**Kick-off memo: barn scraper robot**

Dairy farmers need their barn alleys cleared of manure several times a day, with the cows still in them. We will build a battery-powered, four-wheel-drive barn scraper robot, 80 a year, as a middle-priced machine.

**Work**
- Clear alleys 2.4 to 2.9 m wide, up to both kerbs.
- Push 4 kN on level, dry concrete. The scraper must take 5.4 kN at its middle, or 2.7 kN where an outer end catches a post.
- Travel at 4 to 6 m/min, climb 8% ramps and stand on them without power.
- Follow floor dips of 10 mm and pass raised edges of 20 mm.
- Carry the scraper 80 mm clear of the floor, with 20 kg of manure clinging to it.
- Work 6 hours on a charge.

**Limits**
- At most 650 mm high, to pass under rails, and 2.8 m long, to fit the docking bay.
- At most 800 kg, for slatted floors.

**Barn equipment, already fixed**
- A guide wire in the floor, and flush steel checkpoint plates that must be read from within 20 mm.
- A 12 V dock giving 20 A, 30 A at the peak, through two upright blades 64 mm apart, centred 188 mm above the floor. The robot may arrive 7 mm off to either side.

**Cows and people**
- It must notice any cow it runs against, and stop before it pushes harder than 250 N.
- A cow may put a hoof with 2 kN on any outer part.
- One emergency stop at the rear must cut every drive.

**Surroundings:** wet slurry and ammonia, -10 to 40 °C.

We are a small steel fabricator. No tool may need thousands of parts to pay for itself, and two fitters assemble each machine.

**Design reasoning**

### Grip sets the weight

The robot can push only as hard as its tyres grip. I assume a friction of 0.8 on dry concrete, so 4 kN needs 4,000 / (0.8 × 9.81) = 510 kg on the tyres. Dragging the scraper's own 140 kg takes another 0.55 kN at a friction of 0.4, and raises this to 4,550 / (0.8 × 9.81) = 580 kg. Without ballast the tyres would carry about 535 kg, so 60 kg of steel plates stand at the tub's rear. I plan for 735 kg in all, with 595 kg on the tyres and the rest on the scraper. Weight is useful here, up to the 800 kg limit.

| Choice | Taken | Alternative, and why it loses |
|---|---|---|
| Driving four wheels | One gearmotor and chain a side, skid steering | Four hub motors: twice the reducers, out in the slurry, and a slipping wheel's torque can't go to its neighbour |
| Alley width | Blade with two hinged wings | Fixed 2.4 m blade: leaves 250 mm along each kerb of a 2.9 m alley |
| Lifting | Cross shaft, two cranks under open slides | Screw actuator: fixes the height, so the blade can't drop into a dip without a lost-motion joint |
| Sensing a cow | The whole cover floats | Front bumper: feels nothing while the robot reverses |
| Energy | Two lead batteries, 120 kg | Lithium: about 80 kg lighter, which costs 80 × 9.81 × 0.8 = 0.6 kN of push |

### Wheels and chains

The tyres are 400 mm across, on a 500 mm wheelbase and a 1,144 mm track. The short base keeps scrubbing low in turns.

Each motor gives 350 W at 3,000 rpm, or 1.11 N m. Through 480:1 and a 12:20 chain stage that is 890 N m before losses. I count on 455 N m, and 560 at the peak. Two sides give 2 × 455 / 0.2 = 4.55 kN, and 5.6 kN at the peak. Motors of 300 W would sustain only 400 N m, which leaves nothing for dragging the scraper. The reducer carries 455 × 12 / 20 = 273 N m, and is ordered for 280. The speed is 3.75 rpm × π × 0.4 = 4.7 m/min.

Peak chain pull is 560 / 0.081 = 6.9 kN, against a breaking load of 60 kN for a 16B chain. The idler lies in the run that is slack while pushing. Reversing loads it, so it has a double-row bearing.

With both strands tight, a wheel sprocket pulls its shaft with up to 13.8 kN, about 55 mm beyond the inner bearing. That bends the 40 mm shaft to 13,800 × 55 / 6,280 = 121 MPa. Two opposed taper roller bearings and a cassette seal sit in a housing that unbolts from the wall.

The helical-worm reducer does not lock itself, so each motor has a spring-applied brake.

### A scraper that fits the alley and the floor

The wings are 1,130 mm long and swing from 15 to 50°, which spans 2.18 to 3.28 m over the wear rings. The wing's own rubber ends about 50 mm short of the kerb, so a soft rubber skirt hangs under each ring. A set screw holds it, and lets it be lowered as it wears. At 15° a wing's weight still drops its flap, and the floor's drag spreads it again.

A tip caught at 50° is the worst case. Its 2.7 kN bends the wing with 2,070 N × 0.98 m = 2.0 kN m. The folded plate alone would reach about 600 MPa. A welded angle closes it to a box, at about 157 MPa. The 50 mm flap pin sees 2.7 × 0.88 = 2.4 kN m, or 195 MPa. One guide bar takes 2.7 × 1.63 / 0.6 + 1.35 = 8.7 kN, and about 94 MPa.

The bars stand 600 mm apart. One lug holds the scraper sideways; the other three are slots, which take up welding scatter and let the scraper roll with the floor. Open slides rest on the crank pins, so the scraper can rise freely, and drop 20 mm once the cranks are lowered.

As the arms rise, level tie rods tilt the flaps up by about 22°. They only pull, so a wing can ride over a bump.

### Lifting 100 mm

Cranks of 115 mm turn through 52° for the lift, and 12° further down for the dips. I estimate 290 N m with friction for the scraper, its tilting wings and 20 kg. The motor's 120 N m, times 51/17 and 0.95, gives 340. The pinion has its own journal in the side wall. A brake holds the scraper up without power.

Two skids under the tub catch the robot when a hoof on the raised scraper tips it over the front axle. One alone may take (3.3 - 1.02) / 0.35 = 6.5 kN, which bends it with 6.5 × 0.145 = 0.94 kN m, or 187 MPa.

### Cows, hooves and the stop button

The cover slides 15 mm each way on greased bars. Two springs resist each direction, with about 92 N at the start and 132 N at the end; friction adds perhaps 50 N. An inductive sensor sees the shift. The mats on the arms have sensors of their own, and steel ribs that catch the tray after 10 mm.

The stop button drops a contactor and sets all three brakes. The cover hinges at the rear, helped by gas springs, and opening it also cuts the drives.

### Power, docking and cables

Two 215 Ah batteries hold 5.2 kWh. They lie over the rear axle, against the scraper's weight, with the ballast plates on both sides of their rear end. Two rods hold each stack, with a nut above it and a locknut under the tub's floor. Sprung bronze jaws float 8 mm each way behind a rubber guard, whose 17 mm slits are closed by brushes.

The guide coils sit in plastic boxes, because steel would screen the wire's field. The checkpoint sensors ride in sprung slides, 16 mm above the floor.

Cables are clipped high along the drive brackets, so the batteries lift out past them. The arms' cables reach the scraper in slack loops.

### What each family is made of

At 80 a year, flat blanks and standard sections need no tools of their own. The cover needs one forming tool, with drafted sides, and the mats and the ring skirts one simple mould each.

| Pieces | Material | Process |
|---|---|---|
| Tub, walls, brackets, blade | S235 | Laser-cut, bent, welded, painted |
| Beam | S235 tube | Sawn |
| Ballast plates | S235 | Laser-cut, painted |
| Skids | S355 | Laser-cut, bevelled, welded to the tub, painted |
| Wings, hinge supports, shoes | S355 | Laser-cut, bent, welded, zinc coated |
| Flap pins | S355 | Turned and milled |
| Wheel shafts | C45 | Turned, ground at the seats |
| Lift gear and pinion | 16MnCr5 | Hobbed, case-hardened |
| Slide bars, wing pins | Stainless 304 | Turned |
| Cover | HDPE, 5 mm | Thermoformed, routed |
| Arm mats, ring skirts | Rubber | Pressed in a mould |
| Bar bearings, sensor slides | Acetal | Sawn and bored; turned |
| Coil boxes | HDPE | Milled |
| Charging clamps | Phosphor bronze | Laser-cut, formed, tinned |

Gearmotors, wheels, bearings, chains, sensors, batteries, gas springs, brushes and the IP66 enclosure are bought.

### Building and servicing it

Weld the tub with its skids, and paint it. Fit the idlers, then the axles, which are built aside, then the gearmotors and chains. The lift follows, then the rear nose, scraper, wings, wheels, electronics, ballast and batteries, and the cover last. The front section unscrews to reach the lift gears, and slotted scraping rubbers can be lowered as they wear.

### Check against the brief

- **Alley 2.4 to 2.9 m:** met. The reach is 2.18 to 3.28 m, and the skirts are as wide as the wear rings that run along the kerbs, so they sweep up to them. How a skirt folds over a 20 mm edge is to be tested.
- **Push 4 kN:** the drives give 4.55 kN and the tyres 4.7 kN at the assumed friction. Dragging the scraper's own 140 kg takes 0.55 kN of it at a friction of 0.4, so the manure gets 4.0 kN before the tyres' rolling resistance, which isn't in these sums: just missed in steady work, until the gearmotors give more than 455 N m a side. Without the ballast and with 300 W motors it would get about 3.5 kN. Almost nothing is left over for the two guessed frictions, so the push is to be measured. Wet slurry will give less.
- **5.4 kN and 2.7 kN on the scraper:** the wing's 157 MPa and the flap pin's 195 stay under the 335 at which S355 yields in the pin's size, and the bar's 94 under about 200 for stainless 304. At the middle, 5.4 kN puts only 2.7 kN on each bar. A caught tip also puts about 37 kN on one M16 adjuster, so the hinge and its welds are to be tested.
- **Speed:** met, 4.7 m/min, within 4 to 6.
- **8% ramp:** climbing needs 0.08 × 735 × 9.81 = 580 N of the drives' 4,550, met. Holding needs about 0.07 N m at each motor brake, to be tested.
- **Dips and edges:** dips are met at the blade, with 10 mm of its 20 mm drop. With the rear wheels in a dip too it needs 19, and the last 1 mm must take the scatter of tyres and welds: the drop needed with these has to be worked out. A wing can't drop into a dip of its own, because its tie rod holds it, and rear wheels in a dip lift its tip about (1.54 - 0.46) × 10 / 0.5 = 22 mm off the floor: missed there, until the rod has slack and a shoe near the tip carries the wing. How much slack still lifts the wing clear of the floor has to be worked out. Edges are met: the shoes' ends turn up 28 mm, and the lowest steel beside them rides 24 mm high.
- **80 mm clear with 20 kg:** met at the blade, 100 mm. The heel of a wing that stays fully spread has about 85 mm before the front tyres sag under the load, so their sag has to be measured, and the lift raised if it takes more than 5 mm there. The centre of mass then lies about 140 mm behind the front axle, by estimate. A hoof on the raised blade tips the robot with 2 × 0.46 = 0.92 kN m against 1.02, too close for an estimate, and one on a wing's tip with 2 × 1.65 = 3.3. So the skids catch it 350 mm ahead of the front axle, under the beam, where the wing's 2 × 1.3 = 2.6 kN m meets 1.02 + 0.755 × 9.81 × 0.35 = 3.6. They ride 34 mm high, and pass 20 mm edges and the foot of a ramp, 0.08 × 350 = 28 mm. Before they touch, the blade sinks 0.46 × 34 / 0.35 = 45 mm, and a wing's tip up to 160 mm or to the floor: to be tested.
- **6 hours:** a mean 400 W takes 2.4 of the 5.2 kWh, but this mean is assumed, and has to be logged in a barn, in the cold too. Constant full push would take 2 × 35.3 A × 12 V × 6 h = 5.1 kWh, too deep for lead batteries every day. The dock's 20 A return 2.4 kWh in 2,400 / (12 × 20) = 10 hours, before losses.
- **Height and length:** met. The cover is 553 mm high, of 650 allowed, and the tip of a lifted wing that stays fully spread reaches about 595 mm. The length is 2.49 m, of 2.8, with the wings at 15°.
- **Mass:** 735 kg estimated, with the ballast and the skids. That is only 8% under 800, so the pieces' masses have to be added up from the model and the first machine weighed.
- **Checkpoint plates:** met on a level floor, 16 mm of 20. Over a 10 mm dip it is 26: missed there, until the slides reach 6 mm lower.
- **Guide wire:** the coils lie 58 mm above the floor; to be tested.
- **Docking 7 mm off:** the jaws float 8 mm, but the guard's slits, which are fixed, are 2 × 7 + 3 = 17 mm wide, and pass a blade 3 mm thick without any play. The blades' thickness has to be asked of the buyer, and the slits widened to suit. The 30 A peak lies under the charging branch's 40 A fuse. How well the brushes keep the slurry out is to be tested.
- **Noticing a cow:** missed at the blade, the wings and the charging nose, which stands about 30 mm behind the cover; none of them has a sensor. The cover feels only pushes along the travel. Its 180 N, the mats' force and the stopping distance are to be tested. Pressure-sensitive edges, above the manure, on blade, wings, nose and the cover's sides must cut the drives. Where they sit, how far they must give while the robot stops, and how their cables pass the hinges has to be worked out.
- **Hoof of 2 kN:** missed on a raised wing, elsewhere to be tested. On a lowered wing it may pull the tie rod with 11 kN, where its screws yield at about 14 kN. On a raised one no floor helps: a hoof on the tip pulls the rod with 2 × 0.29 / 0.045 = 13 kN at 15°, without the wing's own weight, and with 2 × 0.87 / 0.045 = 39 kN at 50°. Rods, screws and levers must bear this, or a sprung rod must let the wing sink to the floor; which of the two has to be worked out. A hoof there also loads the tub's floor through the skids.
- **Emergency stop:** met: the one button, at the rear, lies in series with the contactor that feeds all three drives, and with their brakes.
- **Wet barn, -10 to 40 °C:** most steel is coated and the electronics are sealed, but chains, sprockets and lift gears rely on grease; life to be tested. Ammonia cracks stressed brass, so the charging clamps' brass nuts must become stainless steel.
- **Middle price:** not costed; bought parts and shop hours have to be added up before release.
- **Tooling and two fitters:** the cover's form and the two moulds serve 80 covers, 160 mats and 160 skirts a year; their prices are still needed to work out when they pay. Assembly time to be tested.

The model that follows has neither the pressure-sensitive edges, nor the wings' slack rods and shoes, nor a cure for a hoof on a raised wing, nor the stronger gearmotors, lower checkpoint slides, wider slits and stainless nuts yet. I hold back its release until they are made, above all the edges that feel a cow.

design.py (build123d, millimetres) builds the pieces and their assembly, and ends with product, the parts list, where each made piece names the folder of its shop programs. Its other words: bodies: what moves as one, the first standing still; joins: how the copies of a body hold; joints: a tree, each at 0 in the pose drawn; stops: copies that meet at the end of a range; loops: pins that close a linkage; couples: gears, screws, belts and cables; followers: pushed along until they touch; rolls: how it runs on the floor; springs: their two ends; cables: drawn only; order: each copy with the way it comes from, and how far; show: about six seconds of the product at work; along: threaded on before the wire is fixed; yearly: how many are made in a year; spec: the ratings, loads, sizes and flows of such a product; drives: what moves each axis; tools: tool points with their payload. Part 1 of 5:

FILE: design.py
"""Four-wheel-drive barn scraper robot. x is to the right, y forward from the middle of the wheelbase, z up."""
import math

from build123d import *


T1, T3, T4, T5, T6, T8, T10, T13, T16, T19 = 1.52, 3.04, 3.42, 4.76, 6.35, 7.94, 9.53, 12.7, 15.88, 19.05  # stock plate
EDGE_BREAK = 0.4  # on open edges of plates that are too large to tumble
BEND_R = {T1: 3.5, T3: 3, T4: 5, T5: 5, T6: 8, T8: 12, T10: 12}  # inside bend radius for each plate
CLEAR = {3: 3.4, 4: 4.5, 5: 5.5, 6: 6.6, 8: 9, 10: 11, 12: 13.5, 16: 17.5}  # clearance holes, ISO 273 medium
SIDES = (1, -1)  # right, left

# Tub
TUB_HALF, TUB_END, TUB_Z, REAR_TOP = 500, 475, 58, 362
FLOOR_Z, INNER_END = TUB_Z + T8, TUB_END - T8
TAB_W, TAB_FILLET, TAB_TOP = 46, 20, 442
WALL_X, SHELF_Z = 498, 400  # outer face of the side walls; top of the drive brackets
WALL_IN, WALL_TOP = WALL_X - T10, SHELF_Z - T10
DRAIN = (310, -440)
SKID_X, SKID_W, SKID_Y, PACKER_END, SKID_Z = 400, 120, (230, 610), 455, TUB_Z - T8 - T16  # they catch the robot when a hoof on the raised scraper tips it
EYE_W, EYE_Z, EYE_TOP, EYE_HOLE, EYE_Y = 80, 298, 440, 30, (-427, 305)

# Wheels and axles
TYRE_D, TYRE_W, TYRE_X, TREAD_BLOCKS, TREAD_DEEP = 400, 100, 572, 22, 8
AXLE_Y, AXLE_Z = 250, TYRE_D / 2
RIM_D, RIM_W, RIM_LIP = 203, 64, 236  # rim 2.50C-8
SHAFT_D, BEARING_OD, BEARING_T, CUP_W = 40, 68, 19, 14.5  # taper roller bearing 32008
SEAL_D, SEAL_OD, SEAL_W = 50, 72, 12  # cassette seal
HOUSING_D, HOUSING_FLANGE, HOUSING_FLANGE_T, HOUSING_PCD, HOUSING_BORE = 86, 138, 12, 117, 62
HOUSING_IN, HOUSING_OUT, INNER_CUP, OUTER_CUP = -32, 76, -15.5, 41  # along the axle from the wall's outer face
SEAL_SEAT, INNER_CONE, OUTER_CONE = HOUSING_OUT - SEAL_W - 1, INNER_CUP - BEARING_T, OUTER_CUP + BEARING_T
HUB_D, HUB_BACK, HUB_FACE, PILOT_D, PILOT_H, WHEEL_PCD, WHEEL_SCREWS = 126, 80, 96, 60, 7, 100, 5
SPACER_T, NUT_D, NUT_T, NUT_THREAD, SHAFT_END, GREASE_AT = 4, 52, 11, 35, -102, 39
AXLE_KEY = (12, 8, 45, 5)  # DIN 6885: width, height, length, depth in the shaft

# Chain drive
PITCH, ROLLER, TOOTH_W = 25.4, 15.88, 16.2  # ISO 606 chain 16B-1
WHEEL_TEETH, DRIVE_TEETH, CHAIN_LINKS, HUB_L, DRIVE_HUB_D = 20, 12, 68, 50, 70
SPROCKET_FACE = INNER_CONE - SPACER_T - HUB_L
CHAIN_X = WALL_X + SPROCKET_FACE + TOOTH_W / 2
DRIVE_Z, IDLER_Y, IDLER_W = 300, 76, 22.2  # the drive lies midway between the axles, the idler in the run that is slack when the robot pushes
BRACKET_X, BRACKET_FOOT, BRACKET_HALF, BRACKET_WAIST, BRACKET_ARCH = 366, 150, 290, 330, (60, 186)
REDUCER_W, REDUCER_HOLES, REDUCER_PILOT, WORM_DROP, OUTPUT_D, OUTPUT_L = 110, 110, 114, 75, 40, 62
OUTPUT_KEY = (12, 8, 50, 5)  # DIN 6885
GUIDE_W, GUIDE_DEEP, GUIDE_Z, GUIDE_TOP, GUIDE_SLOT, GUIDE_PLAY, TAKE_UP = 108, 41.5, 135, 290, 32.4, 0.3, 20  # chain tensioner
SLIDER_W, SLIDER_H, IDLER_BOLT, JACK_L, JACK_THREAD, BRIDGE_W, BRIDGE_H, BRIDGE_WINDOW = 60, 80, 20, 230, 15, 84, 36, (48, 16)
IDLER_BOLT_L, IDLER_SHOULDER_D, IDLER_NOSE_D, IDLER_NOSE_L = 70, 68, 29, 2  # the spacer's nose fits the inner ring of a bearing 3304
IDLER_RING = (44, 52)  # bore and outside of that bearing's outer ring
GUIDE_X = WALL_IN - GUIDE_DEEP
JACK_X, IDLER_STANDOFF = GUIDE_X + T8 + GUIDE_PLAY + T19 / 2, GUIDE_X - CHAIN_X - IDLER_W / 2
LANE_Y, LANE_Z, LANE_D, LANE_OUT, LANE_SCREW = 115, 388, 20, 12.3, 17.5  # P-clips for the harness along each drive bracket

# Scraper lift
LIFT, DIP, LIFT_Y, LIFT_Z, CRANK_R = 100, 20, 380, 250, 115  # stroke, the scraper's free fall into a dip of the floor, shaft and crank
CRANK_ANGLE, DIP_ANGLE = [math.degrees(math.asin(z / CRANK_R)) for z in (LIFT / 2, LIFT / 2 + DIP)]
CRANK_PIN_Y, CRANK_PIN_Z = LIFT_Y + CRANK_R * math.cos(math.radians(CRANK_ANGLE)), LIFT_Z - LIFT / 2
BAR_D, FLATS, CRANK_X, CRANK_HUB, CRANK_TIP = 34.925, 26, 500.5, 30, 22
CRANK_PIN_D, CRANK_PIN_L, CRANK_SPIGOT = 25, 20, 20
MODULE, GEAR_TEETH, PINION_TEETH, BACKLASH, GEAR_W, PINION_W = 3, 51, 17, 0.2, 28, 31
GEAR_X, GEAR_BORE, GEAR_HUB, GEAR_L, GEAR_PIN_AT, GEAR_PIN_D = -470, 35, 60, 52, 40, 10
PINION_Z = LIFT_Z + MODULE * (GEAR_TEETH + PINION_TEETH) / 2
MOTOR_X, MOTOR_D, MOTOR_L, MOTOR_PILOT, MOTOR_PCD, MOTOR_SHAFT, MOTOR_SHAFT_L = -422, 81, 285, 50, 65, 19, 49
PINION_AT, PINION_HUB, JOURNAL_D, JOURNAL_BORE, JOURNAL_L = 7, 40, 34.95, 26, 28.5  # the pinion's journal runs in the side wall
PINION_BORE_L = MOTOR_SHAFT_L + 0.5 - PINION_AT
PINION_KEY = (6, 6, 40, 3.5)  # DIN 6885
PLATE_SCREWS = [(x, z) for x in (-385, -350) for z in (320, 350)]  # motor plate to front wall
LID_Z, LID_X, LID_Y, LID_SCREWS = 404, (-484, -90), 322, [(-230, 374), (-120, 374)]  # front section
SLIDE_X, SLIDE_Y, LUG_Z, LUG_R, SPIGOT_D, POST_TOP = 300, 525, (78, 485), 26, 25, 495  # slide bars, and the front wall's posts that carry them
LUG_PLAY, LUG_FLOAT = 0.5, 4  # each way in the lugs: the bars follow the welded sleeves, and the scraper rolls with the floor
SLEEVE_D, SLEEVE_L, OVERSIZE = 57.15, 272, 0.08  # bushes and seals are larger than their bores
SLEEVE_BORE, BUSH, WIPER = 36.5, (35.05, 39, 30), (BAR_D, 45, 7)  # bore, outside, length
SHORT_BUSH, FLAP_BUSH, WING_BUSH = (35.05, 39, 16, 47, 2), (50, 58, 40, 66, 4), (35, 41, 30, 47, 3)  # bore, outside, length, flange, its thickness
SLEEVE_Z = LUG_Z[0] + T13 + DIP
LIFT_SENSOR_Z = (124, 204)  # the right sleeve's lower end uncovers the one as it leaves the floor, the other at the top

# Scraper
BEAM_W, BEAM_H, BEAM_R, BEAM_HALF, BEAM_Z = 152.4, 76.2, 9.5, 700, 73
BEAM_Y = SLIDE_Y + SLEEVE_D / 2
BLADE_Y, BEAM_TOP = BEAM_Y + BEAM_W, BEAM_Z + BEAM_H
ARM_END, BLADE_Z, BLADE_TOP, BLADE_LIP, BLADE_LIP_HALF = 804, 25, 200, (26, 37), 630
STRIP_T, STRIP_H, STRIP_HALF, STRIP_SCREW_Z = 10, 68, 768, 46  # scraping rubber
CLAMP_H, CLAMP_R, CLAMP_END = 28.575, 1.5, 45  # its clamp strips, of round-edged flat bar
BLADE_SCREWS = [220 * k for k in range(-3, 4)]
FLAP_X, FLAP_Z, CHEEK_Z = 750, BEAM_Z + BEAM_H / 2, (62, 160)
FLAP_PIN_D, FLAP_SLEEVE_D, FLAP_SLEEVE_L, FLAP_PLAY = 49.88, 69.85, 174, 0.5
FLAP_Y = BLADE_Y + 12 - FLAP_SLEEVE_L  # rear end of the flap's sleeve
LEVER_R, LEVER_Y = 45, FLAP_Y - FLAP_BUSH[4] - FLAP_PLAY - T13
ANCHOR_X, ANCHOR_Z = 470, FLAP_Z + LEVER_R  # a tie rod lies level at work, so the wing stays down when the tyres sag or wear
ROD_PIN_D, ROD_PIN_L, ROD_THREAD, ROD_THREAD_L = 16, 16, 12, 18  # shoulder screws ISO 7379, which bear a hoof on the lowered wing until its steel meets the floor
ROD_WASHER, ROD_W, ROD_SLOT, ROD_NOSE, ROD_SCREW_L, BOSS_D, BOSS_DEEP, LEVER_TIP = 2.5, 36, (12, 6), 30, 40, 31.75, 24, 18
ROD_Y, ROD_L = LEVER_Y - ROD_PIN_L, FLAP_X - ANCHOR_X
LIFT_SLIDE_X = 517
SHOE_W, SHOE_Y, SHOE_L, SHOE_TIP, SHOE_SCREWS, SHOE_SCREW_Z = 60, 610, 110, (29, 20), (-28, 28), 88
SUPPORT_Y, SUPPORT_W, SUPPORT_Z, SUPPORT_TOP = FLAP_Y + FLAP_SLEEVE_L + FLAP_BUSH[4] + FLAP_PLAY, 96, 30, 210
ADJUSTER_X, ADJUSTER_L, ADJUSTER_HEAD, WING_REACH = 65, 40, 10, 90
WING_Y, WING_PIN_D, KNUCKLE_D = SUPPORT_Y + WING_REACH, 34.9, 53.975
KNUCKLE_Z = SUPPORT_Z + T16 + WING_BUSH[4] + 0.1
KNUCKLE_L = SUPPORT_TOP - T16 - WING_BUSH[4] - KNUCKLE_Z - 1.44  # the end play takes up the scatter of the welded ears
WING_L, WING_H, WING_FLANGE, WING_ANGLE, RING_D = 1130, 160, 50, 26, 50.8
SKIRT_D, SKIRT_WALL, SKIRT_FREE, SKIRT_UP, SKIRT_SCREW_Z = RING_D - 2 * T6 - 0.2, 5, 20, 40, 50  # soft rubber under the wear ring
WING_SHUT, WING_OPEN = 15, 50  # at the inner adjuster a wing's weight still drops its flap, and the floor's drag spreads it
BACK_X, BACK_Y, BACK_Z, FORK_L = 44, 48, 76, 100  # an angle closes the wing to a box, which the fork of the wing stop grips
WING_SCREWS = [100 + 232 * k for k in range(5)]
MAT_X, MAT_Y, MAT_W, MAT_L, MAT_T, MAT_GRID = 717.5, 590, 345, 230, 14, 23
TRAY_X, TRAY_W, TRAY_L, TRAY_LIP, TRAY_Z = 702.5, 305, 220, 26, 300
STAND_X, STAND_Y, STAND_W, STAND_L, MOUNT_D, MOUNT_H = 575, 630, 120, 265, 20, 30
STAND_Z, TARGET_D, SENSOR_GAP = TRAY_Z - MOUNT_H, 22, 2  # an M18 sensor sees no metal while it faces a hole of this size
MAT_MOUNTS = [(TRAY_X + u, STAND_Y + v) for u in (-70, 70) for v in (-32, 32)]
MAT_SINK, MAT_SHIFT, ARM_SENSOR_Y, ARM_SENSOR_Z = 10, 14, 530, 260  # the tray's travel onto its ribs, and along them
ARM_SENSOR_X = TRAY_X - T3 / 2 - SENSOR_GAP
RIB_X = [ARM_SENSOR_X + 0.5 - T6 + u for u in (-112, 0, 134)]  # the middle rib stands proud of its sensor

# Cover
COVER_HALF, NOSE_HALF, COVER_REAR, SHOULDER_Y, NECK_Y, NOSE_Y, COVER_FRONT = 625, 532, -560, 283, 378, 568, 638
CORNER_R = {COVER_REAR: 90, SHOULDER_Y: 110, NECK_Y: 50, NOSE_Y: 64}
RIM_Z, COVER_TOP, CROWN_R, CROWN_Y, COVER_DRAFT, EDGE_R, COVER_T = 360, 553, 8000, -180, 6.5, 48, 5
NOTCH_W, NOTCH_TOP, NOTCH_R = 116, 415, 4.76
ARCH_L, ARCH_TOP = 310, 415  # cut-outs over the tyres
BOW_PITCH, COVER_SCREW_X, COVER_HOLE, BOW_HOLE, COVER_SPACER_D = 290, 435, 13, 10, 9.525  # the holes are wide, so that the plastic can swell
BOW_W, BOW_WALL, BOW_HALF, BOW_R, RAIL_FOOT, RAIL_WEB = 25.4, 2, 452, CROWN_R - COVER_T, 335, 380  # the cover's frame
UBAR_D, UBAR_X, UBAR_Y, FRONT_BAR_Y, UBAR_Z, UBAR_R, UBAR_END = 19.05, 425, 510, 415, 425, 45, 25
REST_W, REST_TOP = 50, UBAR_Z - UBAR_D / 2 - 6  # the rear wall catches the bar before a hoof bends it
BLOCK_L, BLOCK_W, BLOCK_H, BLOCK_SCREWS, BLOCK_Y, HINGE_X = 54, 30, 25, 19, 270, 355  # bar bearings
BAR_PIN_D, BAR_PIN_L = 5, 28
BAR_PIN_X = HINGE_X - BLOCK_W / 2 - BAR_PIN_D / 2 - 1  # two pins keep the cover in the middle
COUPLER, COUPLER_L, POST_D, POST_L, BUFFER_H, SEAT_D, SEAT_BORE = 38.1, 120, 19.05, 30, 10, 48, 19.5
FLOAT, SEAT_Y = UBAR_Y - UBAR_D / 2 - TUB_END - BUFFER_H, COUPLER_L / 2 + T3
FLOAT_SPRING = dict(wire=2.5, outer=27, active_coils=18, free_length=227, fitted_length=BLOCK_Y - BLOCK_W / 2 - SEAT_Y)
STRUT_X, STRUT_Y, STRUT_Z, STRUT_L, COVER_OPEN = UBAR_X + COUPLER / 2 + POST_L, -386, 462, 485, 55  # gas springs
STRUT_SHUT = math.hypot(STRUT_Y, STRUT_Z - UBAR_Z)
LOCK_D, LOCK_L, LOCK_Z, TONGUE_R, TONGUE_CRANK = 22, 18, 388, 37, 28  # quarter-turn lock in the cover's nose
KEEPER_Z, KEEPER_END, KEEPER_POST, LID_SENSOR_Z = 421, 602, FRONT_BAR_Y - UBAR_D / 2 - FLOAT - BUFFER_H, 472

# Rear plate: stop button, charging nose, guide coils
STOP_Z, HOOD_W, HOOD_Z, HOOD_TOP, HOOD_DEEP, HOOD_SCREWS = 290, 100, 261, 326, 40, [(-36, 301), (36, 301)]
GASKET_W, GASKET_Z, GASKET_TOP, GASKET_T, FLANGE_W, FLANGE_TOP = 284, 135, 258, 3, 270, 251
FLANGE_SCREWS = [(s * 118, z) for s in SIDES for z in (163, 233)]
GASKET_FITTED = 2.5
FLANGE_Y = -TUB_END - GASKET_FITTED - T6
NOSE_W, NOSE_TOP, FACE_Y, FACE_W, FACE_Z, FACE_TOP = 184, 240, -569, 244, 128, 235
GUARD_T, SLIT_X, SLIT_W, SLIT_Z, GUARD_SCREW_X, GUARD_SCREW_Z = 4, 32, 17, (148, 226), 107, (146, 222)
TOP_SCREWS = [(-39, -548), (39, -548)]
CONTACT_Z, INSULATOR_W, INSULATOR_H, INSULATOR_T, GROOVE = 188, 140, 66, 15.5, 2
CONTACT_FLOAT, INSULATOR_SCREWS, SHOULDER_D, SPRING_SEAT_X = 8, [(s * 53, s * 23) for s in SIDES], 8, 50  # the insulator floats sideways on two shoulder screws
CONTACT_SPRING = dict(wire=1.2, outer=10, active_coils=13, free_length=46, fitted_length=NOSE_W / 2 - T6 - SPRING_SEAT_X)
JAW_GAP, JAW_BASE, JAW_L, JAW_H, JAW_MOUTH, JAW_FLARE, STUD_L, STUD_D = 2, 22, 68, 30, 27, 22, 22, 12  # charging clamps
COIL_BOX_W, COIL_BOX_DEEP, COIL_BOX_TOP, COIL_SCREW_X, COIL_Z = 370, 60, 133, 218, 106
COIL_X, COIL_D, COIL_H, COIL_EAR, CHANNEL_W, CHANNEL_DEEP, COIL_LEAD = 130, 40, 28, 10, 19.05, 24, 16  # the coils stand upright, level with the tub's underside

# Checkpoint sensors
PROBE_X, PROBE_Y, PROBE_TUBE, PROBE_WALL, PROBE_TOP, PROBE_SCREW_Z = 310, -115, 69.85, T8, 165, 156
HOLDER_D, HOLDER_Z, HOLDER_L, HOLDER_SEAT, PROBE_D, PROBE_TRAVEL = 53.7, 58, 108, 90, 44, 25
CAP_Z, CAP_FLAT, CAP_RAMP, CAP_RIM, CAP_THREAD, SENSOR_Z = 7, 40, 25, 4, 40, 16  # the cap's ramp in degrees
CAP_TOP, PROBE_SHOULDER, STEM_D, STEM_BORE = HOLDER_Z - PROBE_TRAVEL, 100, 20, 10
PROBE_SPRING = dict(wire=2.5, outer=38, active_coils=4, free_length=63, fitted_length=HOLDER_Z + HOLDER_SEAT - PROBE_SHOULDER)

# Batteries and electronics
BATTERY, BATTERY_Y, BATTERY_PITCH, POLE_X, POLE_Y = (381, 178, 335), -232, 182, 140, -40  # BCI group 921, over the rear axle against the scraper's weight
BATTERY_Z = FLOOR_Z + T3
BATTERY_TOP = BATTERY_Z + BATTERY[2]
HOLD_W, HOLD_L, HOLD_RODS, HOLD_ROD_L = 60, 436, (-204, 204), 370  # battery clamp
BALLAST, BALLAST_X, BALLAST_Y, BALLAST_COUNT, BALLAST_RODS = (250, 68), 357, -386, 12, (-95, 95)  # a stack of plates on each side, behind the chains
BALLAST_ROD_L, BALLAST_FOOT = 260, 10  # the rods reach through the floor, for a locknut below it
BALLAST_TOP = FLOOR_Z + BALLAST_COUNT * T19
BLOCK_X, BLOCK_AT, BLOCK_SIZE = 130, -10, (100, 40, 34)  # fuse holder and minus block
BOX, BOX_X, BOX_Y, BOX_Z, BOX_LID, BOX_WALL, BOX_BOSS = (460, 210, 84), -64, 208, 340, 18, 3, 7
TABLE_HALF, TABLE_Y, TABLE_LEG = 190, (-44, 303), 50  # the box's shelf
BOX_SCREWS = [(s * u, v) for s in SIDES for u, v in ((216, -56), (195, 84))]  # blind bosses for the panel
BOX_FEET, FOOT_T = [(s * (BOX[0] / 2 + 8), t * 70) for s in SIDES for t in SIDES], 5  # outside the sealed room
LID_POSTS = [(s * (BOX[0] / 2 - 9), t * (BOX[1] / 2 - 9)) for s in SIDES for t in SIDES]
PANEL_Z = BOX_Z + BOX_WALL + BOX_BOSS
STANDOFF_L, BOARD_T = 12, 1.6
BOARD_Z = PANEL_Z + STANDOFF_L
DRIVER, DRIVER_AT, DRIVER_HOLES = (72, 96), [(-183, 12), (-107, 12), (-31, 12)], [(s * 31, t * 43) for s in SIDES for t in SIDES]  # right, lift, left
DRIVER_POLE, DRIVER_EDGE, DRIVER_PLUG = 4.76, 41, (-30, 22)
CONTROLLER, CONTROLLER_AT, CONTROLLER_HOLES = (112, 160), (152, -7), [(s * 51, t * 75) for s in SIDES for t in SIDES]
SIGNALS = ["rear coil left", "rear coil right", "front coil left", "front coil right", "left encoder", "lift encoder", "left arm", "left checkpoint",
           "right encoder", "right arm", "right checkpoint", "cover", "lift down", "lift up", "cover shut", "stop button"]
PLUGS = {**{name: (-44, 56 - 12 * k) for k, name in enumerate(SIGNALS[:8] + ["left driver", "lift driver", "right driver"])},
         **{name: (44, 56 - 12 * k) for k, name in enumerate(SIGNALS[8:] + ["contactor", "supply"])}}  # on the controller
SUPPLY_PITCH = 3.96  # JST VH, the controller's supply plug
BUS_AT, BUS_SIZE, CONTACTOR_AT, CONTACTOR_SIZE, FUSE_AT, FUSE_SIZE = (-90, -84), (230, 24, 36), (64, -62), (50, 50, 54), (40, 10), (20, 60, 30)
POWER_GLANDS, POWER_GLAND_Z, SIGNAL_GLANDS, SIGNAL_GLAND_Z = [u for u, _ in DRIVER_AT] + [8, CONTACTOR_AT[0]], BOX_Z + 34, (125, 185), BOX_Z + 58
ARM_GLAND = (220, 200)

LOW, HIGH = (Align.CENTER, Align.CENTER, Align.MIN), (Align.CENTER, Align.CENTER, Align.MAX)


def folded(points, t, r=None):
    """Section of a sheet t thick that lies left of the line through points, with round bends."""
    r, near = r or BEND_R[t], [Vector(*p) for p in points]
    left = [(b - a).normalized().rotate(Axis.Z, 90) for a, b in zip(near, near[1:])]
    far = [near[0] + left[0] * t, *(p + (a + b) * (t / (1 + a.dot(b))) for p, a, b in zip(near[1:], left, left[1:])), near[-1] + left[-1] * t]
    with BuildSketch(mode=Mode.PRIVATE) as section:
        Polygon(*[(p.X, p.Y) for p in near + far[::-1]], align=None)
        for p, q, a, b in zip(near[1:], far[1:], left, left[1:]):
            outside, inside = (p, q) if a.cross(b).Z > 0 else (q, p)
            fillet(section.vertices().sort_by_distance(inside)[0], r)
            fillet(section.vertices().sort_by_distance(outside)[0], r + t)
    return section.sketch


def break_edges(builder, t, size):
    """Chamfers the cut edges along both faces of a sheet t thick."""
    normals = {}
    for face in builder.faces():
        for edge in face.edges():
            normals.setdefault(edge, []).append(face.normal_at(edge @ 0.5))
    if size:
        chamfer([edge for edge, (a, b) in normals.items() if a.dot(b) < 0.5 and abs(edge.length - t) > 0.01], size)


def outline(*corners):
    """A flat shape from its corners: (x, y), or (x, y, radius) for a round one."""
    twice_area = sum(a[0] * b[1] - a[1] * b[0] for a, b in zip(corners, corners[1:] + corners[:1]))
    with BuildSketch(mode=Mode.PRIVATE) as shape:
        Polygon(*[c[:2] for c in (corners if twice_area > 0 else corners[::-1])], align=None)
        for c in corners:
            if len(c) == 3:
                fillet(shape.vertices().sort_by_distance((c[0], c[1], 0))[0], c[2])
    return shape.sketch


def even(*corners):
    """The outline whose right half has these corners."""
    return outline(*corners, *[(-c[0], *c[1:]) for c in corners[::-1]])


def turned(*profile):
    """Revolves the half section (radius, z) about the z axis."""
    revolve(Plane.XZ * outline(*profile), Axis.Z)


def holes(plane, spots, d, depth):
    """Holes that enter at plane and run along its normal."""
    with Locations(*[plane * Pos(*spot) for spot in spots]):
        Cylinder(d / 2, depth, align=LOW, mode=Mode.SUBTRACT)


def drilled(plane, d, depth):
    """A blind hole that ends in the drill's point."""
    with Locations(plane):
        Cylinder(d / 2, depth, align=LOW, mode=Mode.SUBTRACT)
    with Locations(plane * Pos(0, 0, depth)):
        Cone(d / 2, 0, 0.3 * d, align=LOW, mode=Mode.SUBTRACT)


def circle(d, count, start=0.0):
    return [(d / 2 * math.cos(a), d / 2 * math.sin(a)) for a in (math.radians(start + 360 * k / count) for k in range(count))]


def across(y):
    """The plane at y, with x to the right, z up and its normal to the rear."""
    return Plane.XZ.offset(-y)


def at(point, way=(0, 0, 1), spin=0.0):
    """Places a piece with its z along way; laid on its side, its y points up."""
    x_dir = (1, 0, 0) if way[2] else (-way[1], way[0], 0)
    return Plane(origin=point, x_dir=x_dir, z_dir=way).location * Rot(0, 0, spin)


def boxed(u, v, *z):
    """Where a point of the electronics box lies in the tub: its glands face the rear."""
    return BOX_X - u, BOX_Y - v, *z


def on_crown(k, x=0.0):
    """On the cover's inner face over the k-th bow, x along it from the middle, with z outward."""
    turn = Rot(-math.degrees((k - 1) * BOW_PITCH / BOW_R), math.degrees(x / BOW_R), 0)
    return Pos(0, CROWN_Y, COVER_TOP - CROWN_R) * turn * Pos(0, 0, BOW_R)


BOWS = [on_crown(k) for k in range(4)]
COVER_SCREWS = [on_crown(k, s * COVER_SCREW_X) for k in range(len(BOWS)) for s in SIDES]
LOCK_WAY = tuple(Vector(0, 1, 0).rotate(Axis.X, COVER_DRAFT))
LOCK = Plane(origin=(0, COVER_FRONT - (LOCK_Z - RIM_Z) * math.tan(math.radians(COVER_DRAFT)), LOCK_Z), x_dir=(-1, 0, 0), z_dir=LOCK_WAY).location


def pitch_radius(teeth):
    return PITCH / 2 / math.sin(math.pi / teeth)


def chain_runs(idler_z):
    """Clockwise from the rear wheel: each sprocket's centre, signed radius, teeth, the chain's heading as it meets it, the angle that the chain wraps round it, and the straight run after it."""
    wheels = [(Vector(-AXLE_Y, AXLE_Z), WHEEL_TEETH, 1), (Vector(0, DRIVE_Z), DRIVE_TEETH, 1), (Vector(IDLER_Y, idler_z), DRIVE_TEETH, -1),
              (Vector(AXLE_Y, AXLE_Z), WHEEL_TEETH, 1)]
    wheels = [(c, way * pitch_radius(n), n) for c, n, way in wheels]
    spans = [(b[0] - a[0], b[1] - a[1]) for a, b in zip(wheels, wheels[1:] + wheels[:1])]
    heads = [math.degrees(math.atan2(v.Y, v.X) + math.asin(dr / v.length)) for v, dr in spans]
    return [(c, r, n, heads[k - 1], (heads[k - 1] - heads[k]) * math.copysign(1, r) % 360, math.sqrt(spans[k][0].length ** 2 - spans[k][1] ** 2))
            for k, (c, r, n) in enumerate(wheels)]


def chain_layout():
    """The idler's height that makes the chain taut, the chain's pins, and the angle of one tooth gap on each sprocket."""
    low, high = 185, 230
    for _ in range(40):
        middle = (low + high) / 2
        low, high = (middle, high) if sum(n * wrap / 360 + run / PITCH for _, _, n, _, wrap, run in chain_runs(middle)) > CHAIN_LINKS else (low, middle)
    pins, gaps, s = [], [], 0.0
    for c, r, n, head, wrap, run in chain_runs(low):
        way = math.copysign(1, r)
        gaps.append(head - way * (s * 360 / n - 90))
        while s < n * wrap / 360:
            pins.append(c + Vector(0, r).rotate(Axis.Z, head - way * s * 360 / n))
            s += 1
        s -= n * wrap / 360
        while s < run / PITCH:
            pins.append(c + Vector(s * PITCH, r).rotate(Axis.Z, head - way * wrap))
            s += 1
        s -= run / PITCH
    return low, pins[:CHAIN_LINKS], gaps


IDLER_Z, CHAIN_PINS, (REAR_GAP, DRIVE_GAP, IDLER_GAP, FRONT_GAP) = chain_layout()


# ---- Tub

def make_tub_pan(edge_break=EDGE_BREAK):
    rear, front, floor = across(-INNER_END), across(TUB_END), Plane.XY.offset(TUB_Z)
    rest, post = (UBAR_X - REST_W / 2, UBAR_X + REST_W / 2), (SLIDE_X - 45, SLIDE_X + 45)
    with BuildPart() as pan:
        extrude(Plane.YZ * folded([(-TUB_END, TAB_TOP), (-TUB_END, TUB_Z), (TUB_END, TUB_Z), (TUB_END, POST_TOP)], T8), TUB_HALF, both=True)
        for s in SIDES:  # the rear plate keeps a tab for the cover's buffer and two rests for its bar, the front plate two posts for the slide bars
            extrude(rear * outline((s * TAB_W / 2, REAR_TOP, TAB_FILLET), (s * rest[0], REAR_TOP, 8), (s * rest[0], REST_TOP), (s * rest[1], REST_TOP), (s * rest[1], REAR_TOP, 8),
                                   (s * TUB_HALF, REAR_TOP), (s * TUB_HALF, TAB_TOP), (s * TAB_W / 2, TAB_TOP)), T8, mode=Mode.SUBTRACT)
            extrude(front * outline((s * (post[1] + 20), WALL_TOP, 15), (s * TUB_HALF, WALL_TOP), (s * TUB_HALF, POST_TOP), (s * post[1], POST_TOP)), T8, mode=Mode.SUBTRACT)
        extrude(front * even((post[0] - 20, WALL_TOP, 15), (post[0], POST_TOP)), T8, mode=Mode.SUBTRACT)
        break_edges(pan, T8, edge_break)
        for wall in (rear, front):
            holes(wall, [(-COIL_SCREW_X, COIL_Z), (COIL_SCREW_X, COIL_Z)], 8, T8)
            holes(wall, [(0, COIL_Z)], 16, T8)
        holes(rear, [(0, UBAR_Z)], 6, T8)
        holes(rear, HOOD_SCREWS + FLANGE_SCREWS, 8, T8)
        holes(rear, [(0, STOP_Z)], 52, T8)
        extrude(rear * Pos(0, CONTACT_Z) * charging_window(160, 56), T8, mode=Mode.SUBTRACT)
        holes(front, PLATE_SCREWS, CLEAR[10], T8)
        holes(front, LID_SCREWS, CLEAR[6], T8)
        holes(front, [(SLIDE_X, z) for z in LIFT_SENSOR_Z], 18, T8)
        holes(front, [(s * ARM_GLAND[0], ARM_GLAND[1]) for s in SIDES], 16, T8)
        holes(floor, [(s * PROBE_X, s * PROBE_Y) for s in SIDES], PROBE_TUBE + 0.4, T8)
        holes(floor, [(u, BATTERY_Y) for u in HOLD_RODS], 8, T8)
        holes(floor, [(s * BALLAST_X + u, BALLAST_Y) for s in SIDES for u in BALLAST_RODS], 8, T8)
        holes(floor, [DRAIN], 12, T8)
    return pan.part


def charging_window(w, h):
    return even((w / 2, -h / 2, 8), (w / 2, h / 2, 8))


def make_side_wall():
    with BuildPart() as wall:
        extrude(even((INNER_END, FLOOR_Z, BEND_R[T8]), (INNER_END, WALL_TOP)), T10)
        for s in SIDES:
            holes(Plane.XY, [(s * AXLE_Y, AXLE_Z)], HOUSING_D + 0.3, T10)
            holes(Plane.XY, [(s * AXLE_Y + u, AXLE_Z + v) for u, v in circle(HOUSING_PCD, 6)], CLEAR[10], T10)
        holes(Plane.XY, [(LIFT_Y, LIFT_Z), (LIFT_Y, PINION_Z)], SHORT_BUSH[1], T10)  # bored in one set-up: they set the lift gears' centre distance
    return wall.part


def make_wall_plug():
    r = (SHORT_BUSH[1] + OVERSIZE) / 2
    with BuildPart() as plug:
        turned((0, 0), (r - 1.5, 0), (r - 1.5, -T10), (r - 0.6, -T10), (r, 1.5 - T10), (r, 0), (r + 2.5, 0), (r + 2.5, 2, 1), (0, 2))
    return plug.part


def make_drive_bracket():
    web = Plane.YZ.offset(BRACKET_X)
    with BuildPart() as bracket:
        extrude(Plane.XZ * folded([(WALL_X, SHELF_Z), (BRACKET_X, SHELF_Z), (BRACKET_X, FLOOR_Z)], T10), BRACKET_HALF, both=True)
        for s in SIDES:  # room for the wheel sprockets to come off
            extrude(web * outline((s * BRACKET_FOOT, FLOOR_Z), (s * BRACKET_FOOT, BRACKET_WAIST, 25), (s * BRACKET_HALF, BRACKET_WAIST), (s * BRACKET_HALF, FLOOR_Z)), T10,
                    mode=Mode.SUBTRACT)
        extrude(web * even((BRACKET_ARCH[0], FLOOR_Z), (*BRACKET_ARCH, 40)), T10, mode=Mode.SUBTRACT)  # the way to the idler and the chain's lower run
        holes(web, [(0, DRIVE_Z)], REDUCER_PILOT + 0.4, T10)
        holes(web, [(s * REDUCER_HOLES / 2, DRIVE_Z + t * REDUCER_HOLES / 2) for s in SIDES for t in SIDES], 10, T10)
        holes(web, [(s * LANE_Y, LANE_Z - LANE_SCREW) for s in SIDES], 5, T10)
        holes(Plane.XY.offset(WALL_TOP), [(UBAR_X + s * BLOCK_SCREWS, t * BLOCK_Y) for s in SIDES for t in SIDES], 8, T10)
        holes(Plane.XY.offset(WALL_TOP), [(JACK_X, s * IDLER_Y) for s in SIDES], 14, T10)  # for the tensioner's rod, on either side of the robot
    return bracket.part


def make_tensioner_guide():
    """Its slot is open above, so that the idler goes in with its slider, and closed below, where the slider bears on the web."""
    w, h = GUIDE_W / 2, GUIDE_TOP - GUIDE_Z
    with BuildPart() as guide:
        extrude(folded([(GUIDE_DEEP, w), (0, w), (0, -w), (GUIDE_DEEP, -w)], T8), h)
        with BuildSketch(Plane.YZ), Locations((0, h)):
            SlotCenterToCenter(2 * (GUIDE_TOP - round(IDLER_Z) + TAKE_UP), GUIDE_SLOT, rotation=90)
        extrude(amount=T8, mode=Mode.SUBTRACT)
    return guide.part


def make_tensioner_bridge():
    """Stands on the drive bracket, where a spanner reaches both nuts of the rod."""
    w, h = BRIDGE_WINDOW
    with BuildPart() as bridge:
        extrude(even((w / 2, h, 3), (w / 2, 0), (BRIDGE_W / 2, 0), (BRIDGE_W / 2, BRIDGE_H, 10)), T19)
        holes(across(BRIDGE_H), [(0, T19 / 2)], 13, BRIDGE_H)
    return bridge.part


def make_tensioner_slider():
    with BuildPart() as slider:
        extrude(even((SLIDER_W / 2, -SLIDER_H / 2, 4), (SLIDER_W / 2, SLIDER_H / 2, 4)), T19)
        holes(Plane.XY, [(0, 0)], IDLER_BOLT, T19)
        drilled(across(SLIDER_H / 2).location * Pos(0, T19 / 2), 12, JACK_THREAD + 6)
    return slider.part


def make_lifting_eye():
    with BuildPart() as eye:
        extrude(even((EYE_W / 2, 0, 8), (EYE_W / 2, EYE_TOP - EYE_Z, 30)), T13)
        holes(Plane.XY, [(0, EYE_TOP - EYE_Z - 30)], EYE_HOLE, T13)
    return eye.part


def slide_lug(d, reach, t, travel):
    """A bar d thick may shift sideways in it by travel each way."""
    with BuildPart() as lug:
        extrude(even((45, TUB_END - SLIDE_Y), (reach + LUG_FLOAT, reach, 22)), t)
        with BuildSketch():
            if travel:
                SlotCenterToCenter(2 * travel, d + 2 * LUG_PLAY)
            else:
                Circle(d / 2 + LUG_PLAY)
        extrude(amount=t, mode=Mode.SUBTRACT)
    return lug.part


def make_lower_lug():
    """On the right; it alone holds the scraper sideways."""
    return slide_lug(SPIGOT_D, LUG_R, T13, 0)


def make_floating_lug():
    return slide_lug(SPIGOT_D, LUG_R, T13, LUG_FLOAT)


def make_upper_lug():
    return slide_lug(35, LUG_R + 4, T10, LUG_FLOAT)


def tapped_post(d, length, thread, depth):
    with BuildPart() as post:
        turned((0, 0), (d / 2, 0), (d / 2, length - 1), (d / 2 - 1, length), (thread / 2, length), (thread / 2, length - depth), (0, length - depth))
    return post.part


def make_tie_rod_boss():
    return tapped_post(BOSS_D, ROD_Y - TUB_END, ROD_THREAD, BOSS_DEEP)


def make_sensor_tube():
    with BuildPart() as tube:
        Cylinder(PROBE_TUBE / 2, PROBE_TOP - TUB_Z, align=LOW)
        holes(Plane.XY, [(0, 0)], PROBE_TUBE - 2 * PROBE_WALL, PROBE_TOP - TUB_Z)
        holes(Plane.XZ, [(0, PROBE_SCREW_Z - TUB_Z)], 8, PROBE_TUBE)
    return tube.part


def make_skid_packer():
    with BuildPart() as packer:
        extrude(even((SKID_W / 2, SKID_Y[0]), (SKID_W / 2, PACKER_END)), T8)
    return packer.part


def make_skid():
    """Reaches under the scraper's beam, which can still drop into a dip above it."""
    rear, front = SKID_Y
    with BuildPart() as skid:
        extrude(Plane.YZ * outline((rear, 0), (front - 10, 0), (front, 10), (front, T16), (rear, T16)), SKID_W / 2, both=True)
    return skid.part


def make_sensor_lug():
    with BuildPart() as lug:
        extrude(even((22, 0), (22, LID_SENSOR_Z - SHELF_Z + 19, 10)), T6)
        holes(Plane.XY, [(0, z - SHELF_Z) for z in (UBAR_Z, LID_SENSOR_Z)], 18, T6)
    return lug.part


def make_spring_stop():
    """The coupler passes through it, and leaves the spring's seat behind."""
    w, top, under = COUPLER / 2 + 1, UBAR_Z - SHELF_Z + COUPLER / 2, UBAR_Z - SHELF_Z - COUPLER / 2 - 1
    with BuildPart() as stop:
        extrude(even((w + 9, 0), (w + 9, top, 3), (w, top), (w, under)), T6)
    return stop.part


def make_latch_keeper():
    """Sits astride the front wall. Its beak lies over the lock's tongue wherever the cover floats, and its post carries the front buffer."""
    low, rear, under, top = WALL_TOP - 25, KEEPER_POST - 25, UBAR_Z - UBAR_D / 2 - 6, KEEPER_Z + 21
    with BuildPart() as keeper:
        extrude(outline((rear, low, 10), (INNER_END - 0.2, low), (INNER_END - 0.2, WALL_TOP), (TUB_END + 0.2, WALL_TOP), (TUB_END + 0.2, low), (TUB_END + 15, low),
                        (TUB_END + 70, KEEPER_Z, 10), (KEEPER_END, KEEPER_Z), (KEEPER_END, top, 8), (INNER_END - 15, top, 8), (INNER_END - 15, under, 4), (KEEPER_POST, under, 4),
                        (KEEPER_POST, UBAR_Z + 12), (rear, UBAR_Z + 12, 8)), T13)
        drilled(at((KEEPER_POST, UBAR_Z, T13 / 2), (-1, 0, 0)), 6, 13)
    return keeper.part


def make_ballast_plate():
    w, l = BALLAST[0] / 2, BALLAST[1] / 2
    with BuildPart() as plate:
        extrude(even((w, -l, 5), (w, l, 5)), T19)
        holes(Plane.XY, [(u, 0) for u in BALLAST_RODS], CLEAR[8], T19)
    return plate.part


def make_battery_tray():
    x, y, lip, edge = BATTERY[0] / 2, (BATTERY_PITCH + BATTERY[1]) / 2, 32, T3 + BEND_R[T3]
    with BuildPart() as tray:
        Box(2 * x, 2 * y, T3, align=LOW)
        extrude(Plane.YZ * folded([(-y - edge, lip), (-y - edge, 0), (y + edge, 0), (y + edge, lip)], T3), x - 10, both=True)
        extrude(Plane.XZ * folded([(-x - edge, lip), (-x - edge, 0), (x + edge, 0), (x + edge, lip)], T3), y - 10, both=True)
        holes(Plane.XY, [(s * 95, t * BATTERY_PITCH / 2) for s in SIDES for t in SIDES], 120, T3)
    return tray.part


BLOCK_SCREW_SPOTS = [(s * BLOCK_X + t * (BLOCK_SIZE[0] / 2 - 9), BLOCK_AT) for s in SIDES for t in SIDES]


def make_box_shelf():
    """A table on four legs in front of the batteries."""
    (rear, front), top, left, w = TABLE_Y, Plane.XY.offset(BOX_Z - T5), BOX_X - BOX[0] / 2 - 17, TABLE_HALF - TABLE_LEG
    with BuildPart() as shelf:
        extrude(Plane.YZ * folded([(front, FLOOR_Z), (front, BOX_Z), (rear, BOX_Z), (rear, FLOOR_Z)], T5), TABLE_HALF, both=True)
        extrude(top * outline((left, BOX_Y - 83, 6), (0, BOX_Y - 83), (0, BOX_Y + 83), (left, BOX_Y + 83, 6)), T5)
        extrude(top * even((w, BOX_Y - 150, 20), (w, BOX_Y + 45, 20)), T5, mode=Mode.SUBTRACT)
        extrude(across(front) * even((w, FLOOR_Z), (w, BOX_Z - 45, 30)), front - rear, mode=Mode.SUBTRACT)
        holes(top, [boxed(u, v) for u, v in BOX_FEET], 5, T5)
        holes(top, BLOCK_SCREW_SPOTS, 4, T5)
    return shelf.part


# ---- Axles

def make_bearing_housing():
    r, f, seat = HOUSING_D / 2, HOUSING_FLANGE / 2, (BEARING_OD - 0.03) / 2  # N7
    with BuildPart() as housing:
        turned((seat + 1, HOUSING_IN), (r - 1, HOUSING_IN), (r, HOUSING_IN + 1), (r, 0), (f, 0), (f, HOUSING_FLANGE_T - 1), (f - 1, HOUSING_FLANGE_T), (r, HOUSING_FLANGE_T),
               (r, HOUSING_OUT - 1), (r - 1, HOUSING_OUT), (SEAL_OD / 2 + 0.4, HOUSING_OUT), (SEAL_OD / 2, HOUSING_OUT - 1), (SEAL_OD / 2, SEAL_SEAT), (seat + 0.5, SEAL_SEAT),
               (seat, SEAL_SEAT - 0.5),
               (seat, OUTER_CUP), (HOUSING_BORE / 2, OUTER_CUP), (HOUSING_BORE / 2, INNER_CUP), (seat, INNER_CUP), (seat, HOUSING_IN + 1))
        holes(Plane.XY, circle(HOUSING_PCD, 6), 10, HOUSING_FLANGE_T)
    return housing.part


def keyway(key, shaft_d, z):
    """Cuts the seat of a key on the +x side of a shaft along z."""
    with BuildSketch(mode=Mode.PRIVATE) as slot:
        SlotOverall(key[2], key[0], rotation=90)
    extrude(Plane.YZ.offset(shaft_d / 2 - key[3]) * Pos(0, z) * slot.sketch, key[1], mode=Mode.SUBTRACT)


AXLE_KEY_AT, THREAD_END, NOSE_END = SPROCKET_FACE + HUB_L / 2 + 1, SPROCKET_FACE + 1, HUB_FACE + PILOT_H


def make_wheel_shaft():
    r, t, hub = SHAFT_D / 2, NUT_THREAD / 2, HUB_D / 2
    with BuildPart() as shaft:
        turned((0, SHAFT_END), (t - 1.2, SHAFT_END), (t, SHAFT_END + 1.2), (t, THREAD_END - 3), (t - 1.2, THREAD_END - 3), (t - 1.2, THREAD_END), (r - 1, THREAD_END),
               (r, THREAD_END + 1),
               (r, OUTER_CONE), (SEAL_D / 2 - 1, OUTER_CONE), (SEAL_D / 2, OUTER_CONE + 2.5), (SEAL_D / 2, HUB_BACK), (hub - 1, HUB_BACK), (hub, HUB_BACK + 1),
               (hub, HUB_FACE - 1), (hub - 1, HUB_FACE),
               (PILOT_D / 2, HUB_FACE), (PILOT_D / 2, NOSE_END - 1), (PILOT_D / 2 - 1, NOSE_END), (4, NOSE_END), (4, NOSE_END - 10), (3.5, NOSE_END - 10),
               (3.5, GREASE_AT - 3), (0, GREASE_AT - 5.1))
        holes(Plane.XY.offset(HUB_BACK), circle(WHEEL_PCD, WHEEL_SCREWS), 12, HUB_FACE - HUB_BACK)
        holes(Plane.YZ, [(0, GREASE_AT)], 4, r)  # grease leaves between the bearings
        keyway(AXLE_KEY, SHAFT_D, AXLE_KEY_AT)
    return shaft.part


def ring(bore, outside, height):
    with BuildPart() as part:
        Cylinder(outside / 2, height, align=LOW)
        holes(Plane.XY, [(0, 0)], bore, height)
    return part.part


def make_bearing_cup():
    with BuildPart() as cup:
        turned((28.25, 0), (BEARING_OD / 2 - 1, 0), (BEARING_OD / 2, 1), (BEARING_OD / 2, CUP_W), (31.8, CUP_W))
    return cup.part


def make_bearing_cone():
    with BuildPart() as cone:  # with its rollers and cage
        turned((SHAFT_D / 2, 0), (23.5, 0), (23.5, 2), (28.7, 2), (32, 15.4), (27.3, 16.5), (27.3, BEARING_T), (SHAFT_D / 2 + 1, BEARING_T), (SHAFT_D / 2, BEARING_T - 1))
    return cone.part


def make_shaft_seal():
    """Its lips run inside it, on its own stainless sleeve."""
    r, o = SEAL_D / 2, (SEAL_OD + OVERSIZE) / 2
    with BuildPart() as seal:
        turned((r, 0.5), (r + 0.5, 0), (o - 0.8, 0), (o, 0.8), (o, SEAL_W), (o - 2, SEAL_W), (o - 2, SEAL_W - 2), (o - 2.6, SEAL_W - 2), (o - 2.6, SEAL_W), (r + 0.5, SEAL_W),
               (r, SEAL_W - 0.5))
    return seal.part


def make_axle_spacer():
    return ring(SHAFT_D + 0.2, 52, SPACER_T)


def make_axle_nut():
    with BuildPart() as nut:
        turned((NUT_THREAD / 2, 0), (NUT_D / 2, 0), (NUT_D / 2, NUT_T - 2), (NUT_D / 2 - 4, NUT_T), (NUT_THREAD / 2, NUT_T))
        with PolarLocations(NUT_D / 2, 4):
            Box(4, 5, NUT_T, align=LOW, mode=Mode.SUBTRACT)
    return nut.part


def make_rim():
    r, w, lip = RIM_D / 2, RIM_W / 2, RIM_LIP / 2
    disc = WALL_X + HUB_FACE - TYRE_X
    with BuildPart() as rim:
        turned((PILOT_D / 2 + 0.1, disc), (r - 4, disc), (r - 4, -w - 4), (lip, -w - 4), (lip, -w), (r, -w), (r, w), (lip, w), (lip, w + 4), (r - 4, w + 4),
               (r - 4, disc + T6), (PILOT_D / 2 + 0.1, disc + T6))
        holes(Plane.XY.offset(disc), circle(WHEEL_PCD, WHEEL_SCREWS), CLEAR[12], T6)
    return rim.part


def make_tyre():
    r, w, seat = TYRE_D / 2, TYRE_W / 2, RIM_W / 2
    step = math.pi * TYRE_D / TREAD_BLOCKS
    with BuildPart() as tyre:
        turned((RIM_D / 2, -seat), (RIM_LIP / 2 + 1, -seat), (RIM_LIP / 2 + 16, -w, 20), (r, -w, 20), (r, w, 20), (RIM_LIP / 2 + 16, w, 20), (RIM_LIP / 2 + 1, seat),
               (RIM_D / 2, seat))
        # a groove from each shoulder slants to the middle and hooks into the next one from the other side
        groove = outline((-3, w + 1), (-3, 27), (step / 4 - 3, 6), (step / 2 + 12, -9), (step / 2 + 14, -4), (step / 4 + 1, 10), (3, 29), (3, w + 1))
        for s in SIDES:
            places = [Rot(0, 0, 360 * (k + (s < 0) / 2) / TREAD_BLOCKS) * Plane.YZ.offset(r - TREAD_DEEP - 1).location * Pos(-step / 4, 0) for k in range(TREAD_BLOCKS)]
            extrude([p * (groove if s > 0 else groove.mirror(Plane.XZ)).face() for p in places], TREAD_DEEP + 2, mode=Mode.SUBTRACT)
    return tyre.part

# ---- Chain drive

def sprocket(teeth, od, bore, hub, length, key=None, grub=False):
    """ISO 606 sprocket: teeth centred on z = 0, hub along +z, a tooth gap and the keyway along +x."""
    seat, flank, t, p = 0.505 * ROLLER, 0.12 * ROLLER * (teeth + 2), math.radians(70 - 45 / teeth), pitch_radius(teeth)
    end, pivot = Vector(p - seat * math.cos(t), seat * math.sin(t)), Vector(p - (seat + flank) * math.cos(t), (seat + flank) * math.sin(t))
    r = min(od / 2 + 0.3, pivot.length + 0.98 * flank)
    tip = Vector(r, 0).rotate(Axis.Z, math.degrees(math.atan2(pivot.Y, pivot.X) - math.acos((pivot.length ** 2 + r ** 2 - flank ** 2) / (2 * pivot.length * r))))
    with BuildSketch() as gap:
        with BuildLine():
            ThreePointArc(end, (p - seat, 0), (end.X, -end.Y))
            RadiusArc((end.X, -end.Y), (tip.X, -tip.Y), flank)
            Polyline((tip.X, -tip.Y), (r + 1, -tip.Y), (r + 1, tip.Y), (tip.X, tip.Y))
            RadiusArc(tip, end, flank)
        make_face()
    with BuildPart() as wheel:
        turned((bore / 2, -TOOTH_W / 2), (od / 2, -TOOTH_W / 2), (od / 2, TOOTH_W / 2), (hub / 2, TOOTH_W / 2), (hub / 2, length - TOOTH_W / 2), (bore / 2, length - TOOTH_W / 2))
        extrude([Rot(0, 0, 360 * k / teeth) * gap.face() for k in range(teeth)], TOOTH_W / 2, both=True, mode=Mode.SUBTRACT)
        if key:
            Box(bore / 2 + key[1] - key[3] + 0.3, key[0], 3 * length, align=(Align.MIN, Align.CENTER, Align.CENTER), mode=Mode.SUBTRACT)
        if grub:
            holes(Plane.YZ, [(0, length / 2)], 6, hub / 2)
    return wheel.part


def make_wheel_sprocket():
    return sprocket(WHEEL_TEETH, 173.2, SHAFT_D, 90, HUB_L, AXLE_KEY)


def make_drive_sprocket():
    return sprocket(DRIVE_TEETH, 109, OUTPUT_D, DRIVE_HUB_D, HUB_L, OUTPUT_KEY, grub=True)


def make_idler_sprocket():
    wheel, (r0, r1) = sprocket(DRIVE_TEETH, 109, 32.1, 64, TOOTH_W + 1), [d / 2 for d in IDLER_RING]
    with BuildPart() as idler:
        add(wheel)
        turned((r0, -IDLER_W / 2), (r1, -IDLER_W / 2), (r1, IDLER_W / 2), (r0, IDLER_W / 2))
    return idler.part


def make_idler_race():
    r = IDLER_BOLT / 2 + 0.1
    with BuildPart() as race:
        turned((r, -IDLER_W / 2), (16, -IDLER_W / 2), (16, IDLER_W / 2), (r, IDLER_W / 2))
    return race.part


def make_idler_spacer():
    """Its nose touches only the bearing's inner ring. Its spigot is longer than the guide is thick: the idler's bolt stays tight while the rod moves it."""
    r, bore, end = (GUIDE_SLOT - 0.4) / 2, IDLER_BOLT / 2 + 0.25, IDLER_STANDOFF + T8 + GUIDE_PLAY
    nose, shoulder = IDLER_NOSE_D / 2, IDLER_SHOULDER_D / 2
    with BuildPart() as spacer:
        turned((bore, 0), (nose, 0), (nose, IDLER_NOSE_L), (shoulder - 1, IDLER_NOSE_L), (shoulder, IDLER_NOSE_L + 1), (shoulder, IDLER_STANDOFF), (r, IDLER_STANDOFF),
               (r, end - 0.5), (r - 0.5, end), (bore, end))
    return spacer.part


def chain_link(outer):
    """An inner link with its rollers, or an outer one with its pins."""
    with BuildPart() as link:
        with BuildSketch(*[Plane.XY.offset(z) for z in ((-15.9, 12.8) if outer else (-12.72, 8.51))]):
            SlotCenterToCenter(PITCH, 21.08)
        extrude(amount=3.1 if outer else 4.21)
        with Locations((-PITCH / 2, 0), (PITCH / 2, 0)):
            if outer:
                Cylinder(4.14, 36.1)
            else:
                Cylinder(ROLLER / 2, 17.02)
                Cylinder(4.45, 26, mode=Mode.SUBTRACT)
    return link.solid()


def make_chain():
    links = chain_link(False), chain_link(True)
    places = [Location((p + q) / 2, (0, 0, math.degrees(math.atan2(q.Y - p.Y, q.X - p.X)))) for p, q in zip(CHAIN_PINS, CHAIN_PINS[1:] + CHAIN_PINS[:1])]
    return Part(Compound([links[k % 2].moved(place) for k, place in enumerate(places)]).wrapped)


def make_reducer():
    """Mounting face on z = 0, output along +z, motor toward +x."""
    mid = -REDUCER_W / 2
    with BuildPart() as case:
        extrude(even((74, -125, 18), (74, 74, 18)), -REDUCER_W)
        Cylinder(REDUCER_PILOT / 2, 6, align=LOW)
        with Locations(Plane.YZ.offset(74) * Pos(-WORM_DROP, mid)):
            Cylinder(54, 46, align=LOW)  # helical first stage
        with Locations(Plane.YZ.offset(-74) * Pos(-WORM_DROP, mid)):
            Cylinder(34, 4, align=HIGH)  # worm bearing cap
        with BuildSketch(Plane.YZ.offset(-74)):  # oil level and drain plugs
            with Locations((-22, mid), (-114, mid + 36)):
                RegularPolygon(9, 6)
        extrude(amount=-4)
        with BuildSketch(Plane.XY.offset(-REDUCER_W)):
            Circle(56)
            Circle(32, mode=Mode.SUBTRACT)
        extrude(amount=8, mode=Mode.SUBTRACT)
        holes(Plane.XY.offset(-REDUCER_W), [(s * REDUCER_HOLES / 2, t * REDUCER_HOLES / 2) for s in SIDES for t in SIDES], CLEAR[10], REDUCER_W)
        holes(Plane.XY.offset(-90), [(0, 0)], OUTPUT_D + 0.1, 100)
    return case.part


def make_traction_motor():
    with BuildPart() as motor:
        with Locations(Plane.YZ.offset(120) * Pos(-WORM_DROP, -REDUCER_W / 2)):
            Cylinder(54, 12, align=LOW)
            Cylinder(50, 160, align=LOW)
            Cylinder(42, 188, align=LOW)  # spring-applied brake
            Cylinder(30, 205, align=LOW)  # encoder
        with Locations((250, 45 - WORM_DROP, -REDUCER_W / 2)):
            Box(56, 36, 50, align=(Align.CENTER, Align.MIN, Align.CENTER))  # terminal box
    return motor.part


OUTPUT_KEY_AT = CHAIN_X - BRACKET_X + TOOTH_W / 2 - HUB_L / 2


def make_reducer_shaft():
    with BuildPart() as shaft:
        turned((0, -89.9), (OUTPUT_D / 2, -89.9), (OUTPUT_D / 2, OUTPUT_L - 1), (OUTPUT_D / 2 - 1, OUTPUT_L), (0, OUTPUT_L))
        keyway(OUTPUT_KEY, OUTPUT_D, OUTPUT_KEY_AT)
    return shaft.part


def parallel_key(key):
    """Lies along z, with its underside on x = 0."""
    with BuildPart() as part:
        with BuildSketch(Plane.YZ):
            SlotOverall(key[2], key[0], rotation=90)
        extrude(amount=key[1])
    return part.part


# ---- Scraper lift

def double_d(play):
    """The drive on the ends of the lift shaft and the flap pins: two flats along x."""
    with BuildSketch(mode=Mode.PRIVATE) as shape:
        Circle((BAR_D + play) / 2)
        Rectangle(2 * BAR_D, FLATS + play, mode=Mode.INTERSECT)
    return shape.sketch


def make_lift_shaft():
    with BuildPart() as shaft:
        Cylinder(BAR_D / 2, 2 * CRANK_X)
        extrude(double_d(0), CRANK_X + T13, both=True)
        holes(Plane.XZ.offset(-BAR_D), [(0, GEAR_X + GEAR_PIN_AT)], GEAR_PIN_D, 2 * BAR_D)
    return shaft.part


def make_crank():
    with BuildPart() as crank:
        extrude(link_outline(CRANK_HUB, CRANK_TIP, CRANK_R), T13)
        extrude(double_d(0.25), T13, mode=Mode.SUBTRACT)
        holes(Plane.XY, [(CRANK_R, 0)], CRANK_SPIGOT, T13)
        holes(Plane.XZ.offset(-CRANK_HUB - 1), [(0, T13 / 2)], 6, CRANK_HUB)
    return crank.part


def link_outline(r0, r1, length):
    """Two round ends, at the origin and at x = length, joined by straight sides."""
    a = math.degrees(math.acos((r0 - r1) / length))
    p, q = Vector(r0, 0).rotate(Axis.Z, a), Vector(length, 0) + Vector(r1, 0).rotate(Axis.Z, a)
    with BuildSketch(mode=Mode.PRIVATE) as shape:
        with BuildLine():
            ThreePointArc(p, (-r0, 0), (p.X, -p.Y))
            Line((p.X, -p.Y), (q.X, -q.Y))
            ThreePointArc((q.X, -q.Y), (length + r1, 0), q)
            Line(q, p)
        make_face()
    return shape.sketch


def make_lift_pin():
    r, spigot = CRANK_PIN_D / 2, (CRANK_SPIGOT + 0.07) / 2
    with BuildPart() as pin:
        turned((0, -T13 + 0.2), (spigot - 0.5, -T13 + 0.2), (spigot, -T13 + 1.2), (spigot, 0), (r, 0), (r, CRANK_PIN_L - 1), (r - 1, CRANK_PIN_L), (0, CRANK_PIN_L))
    return pin.part
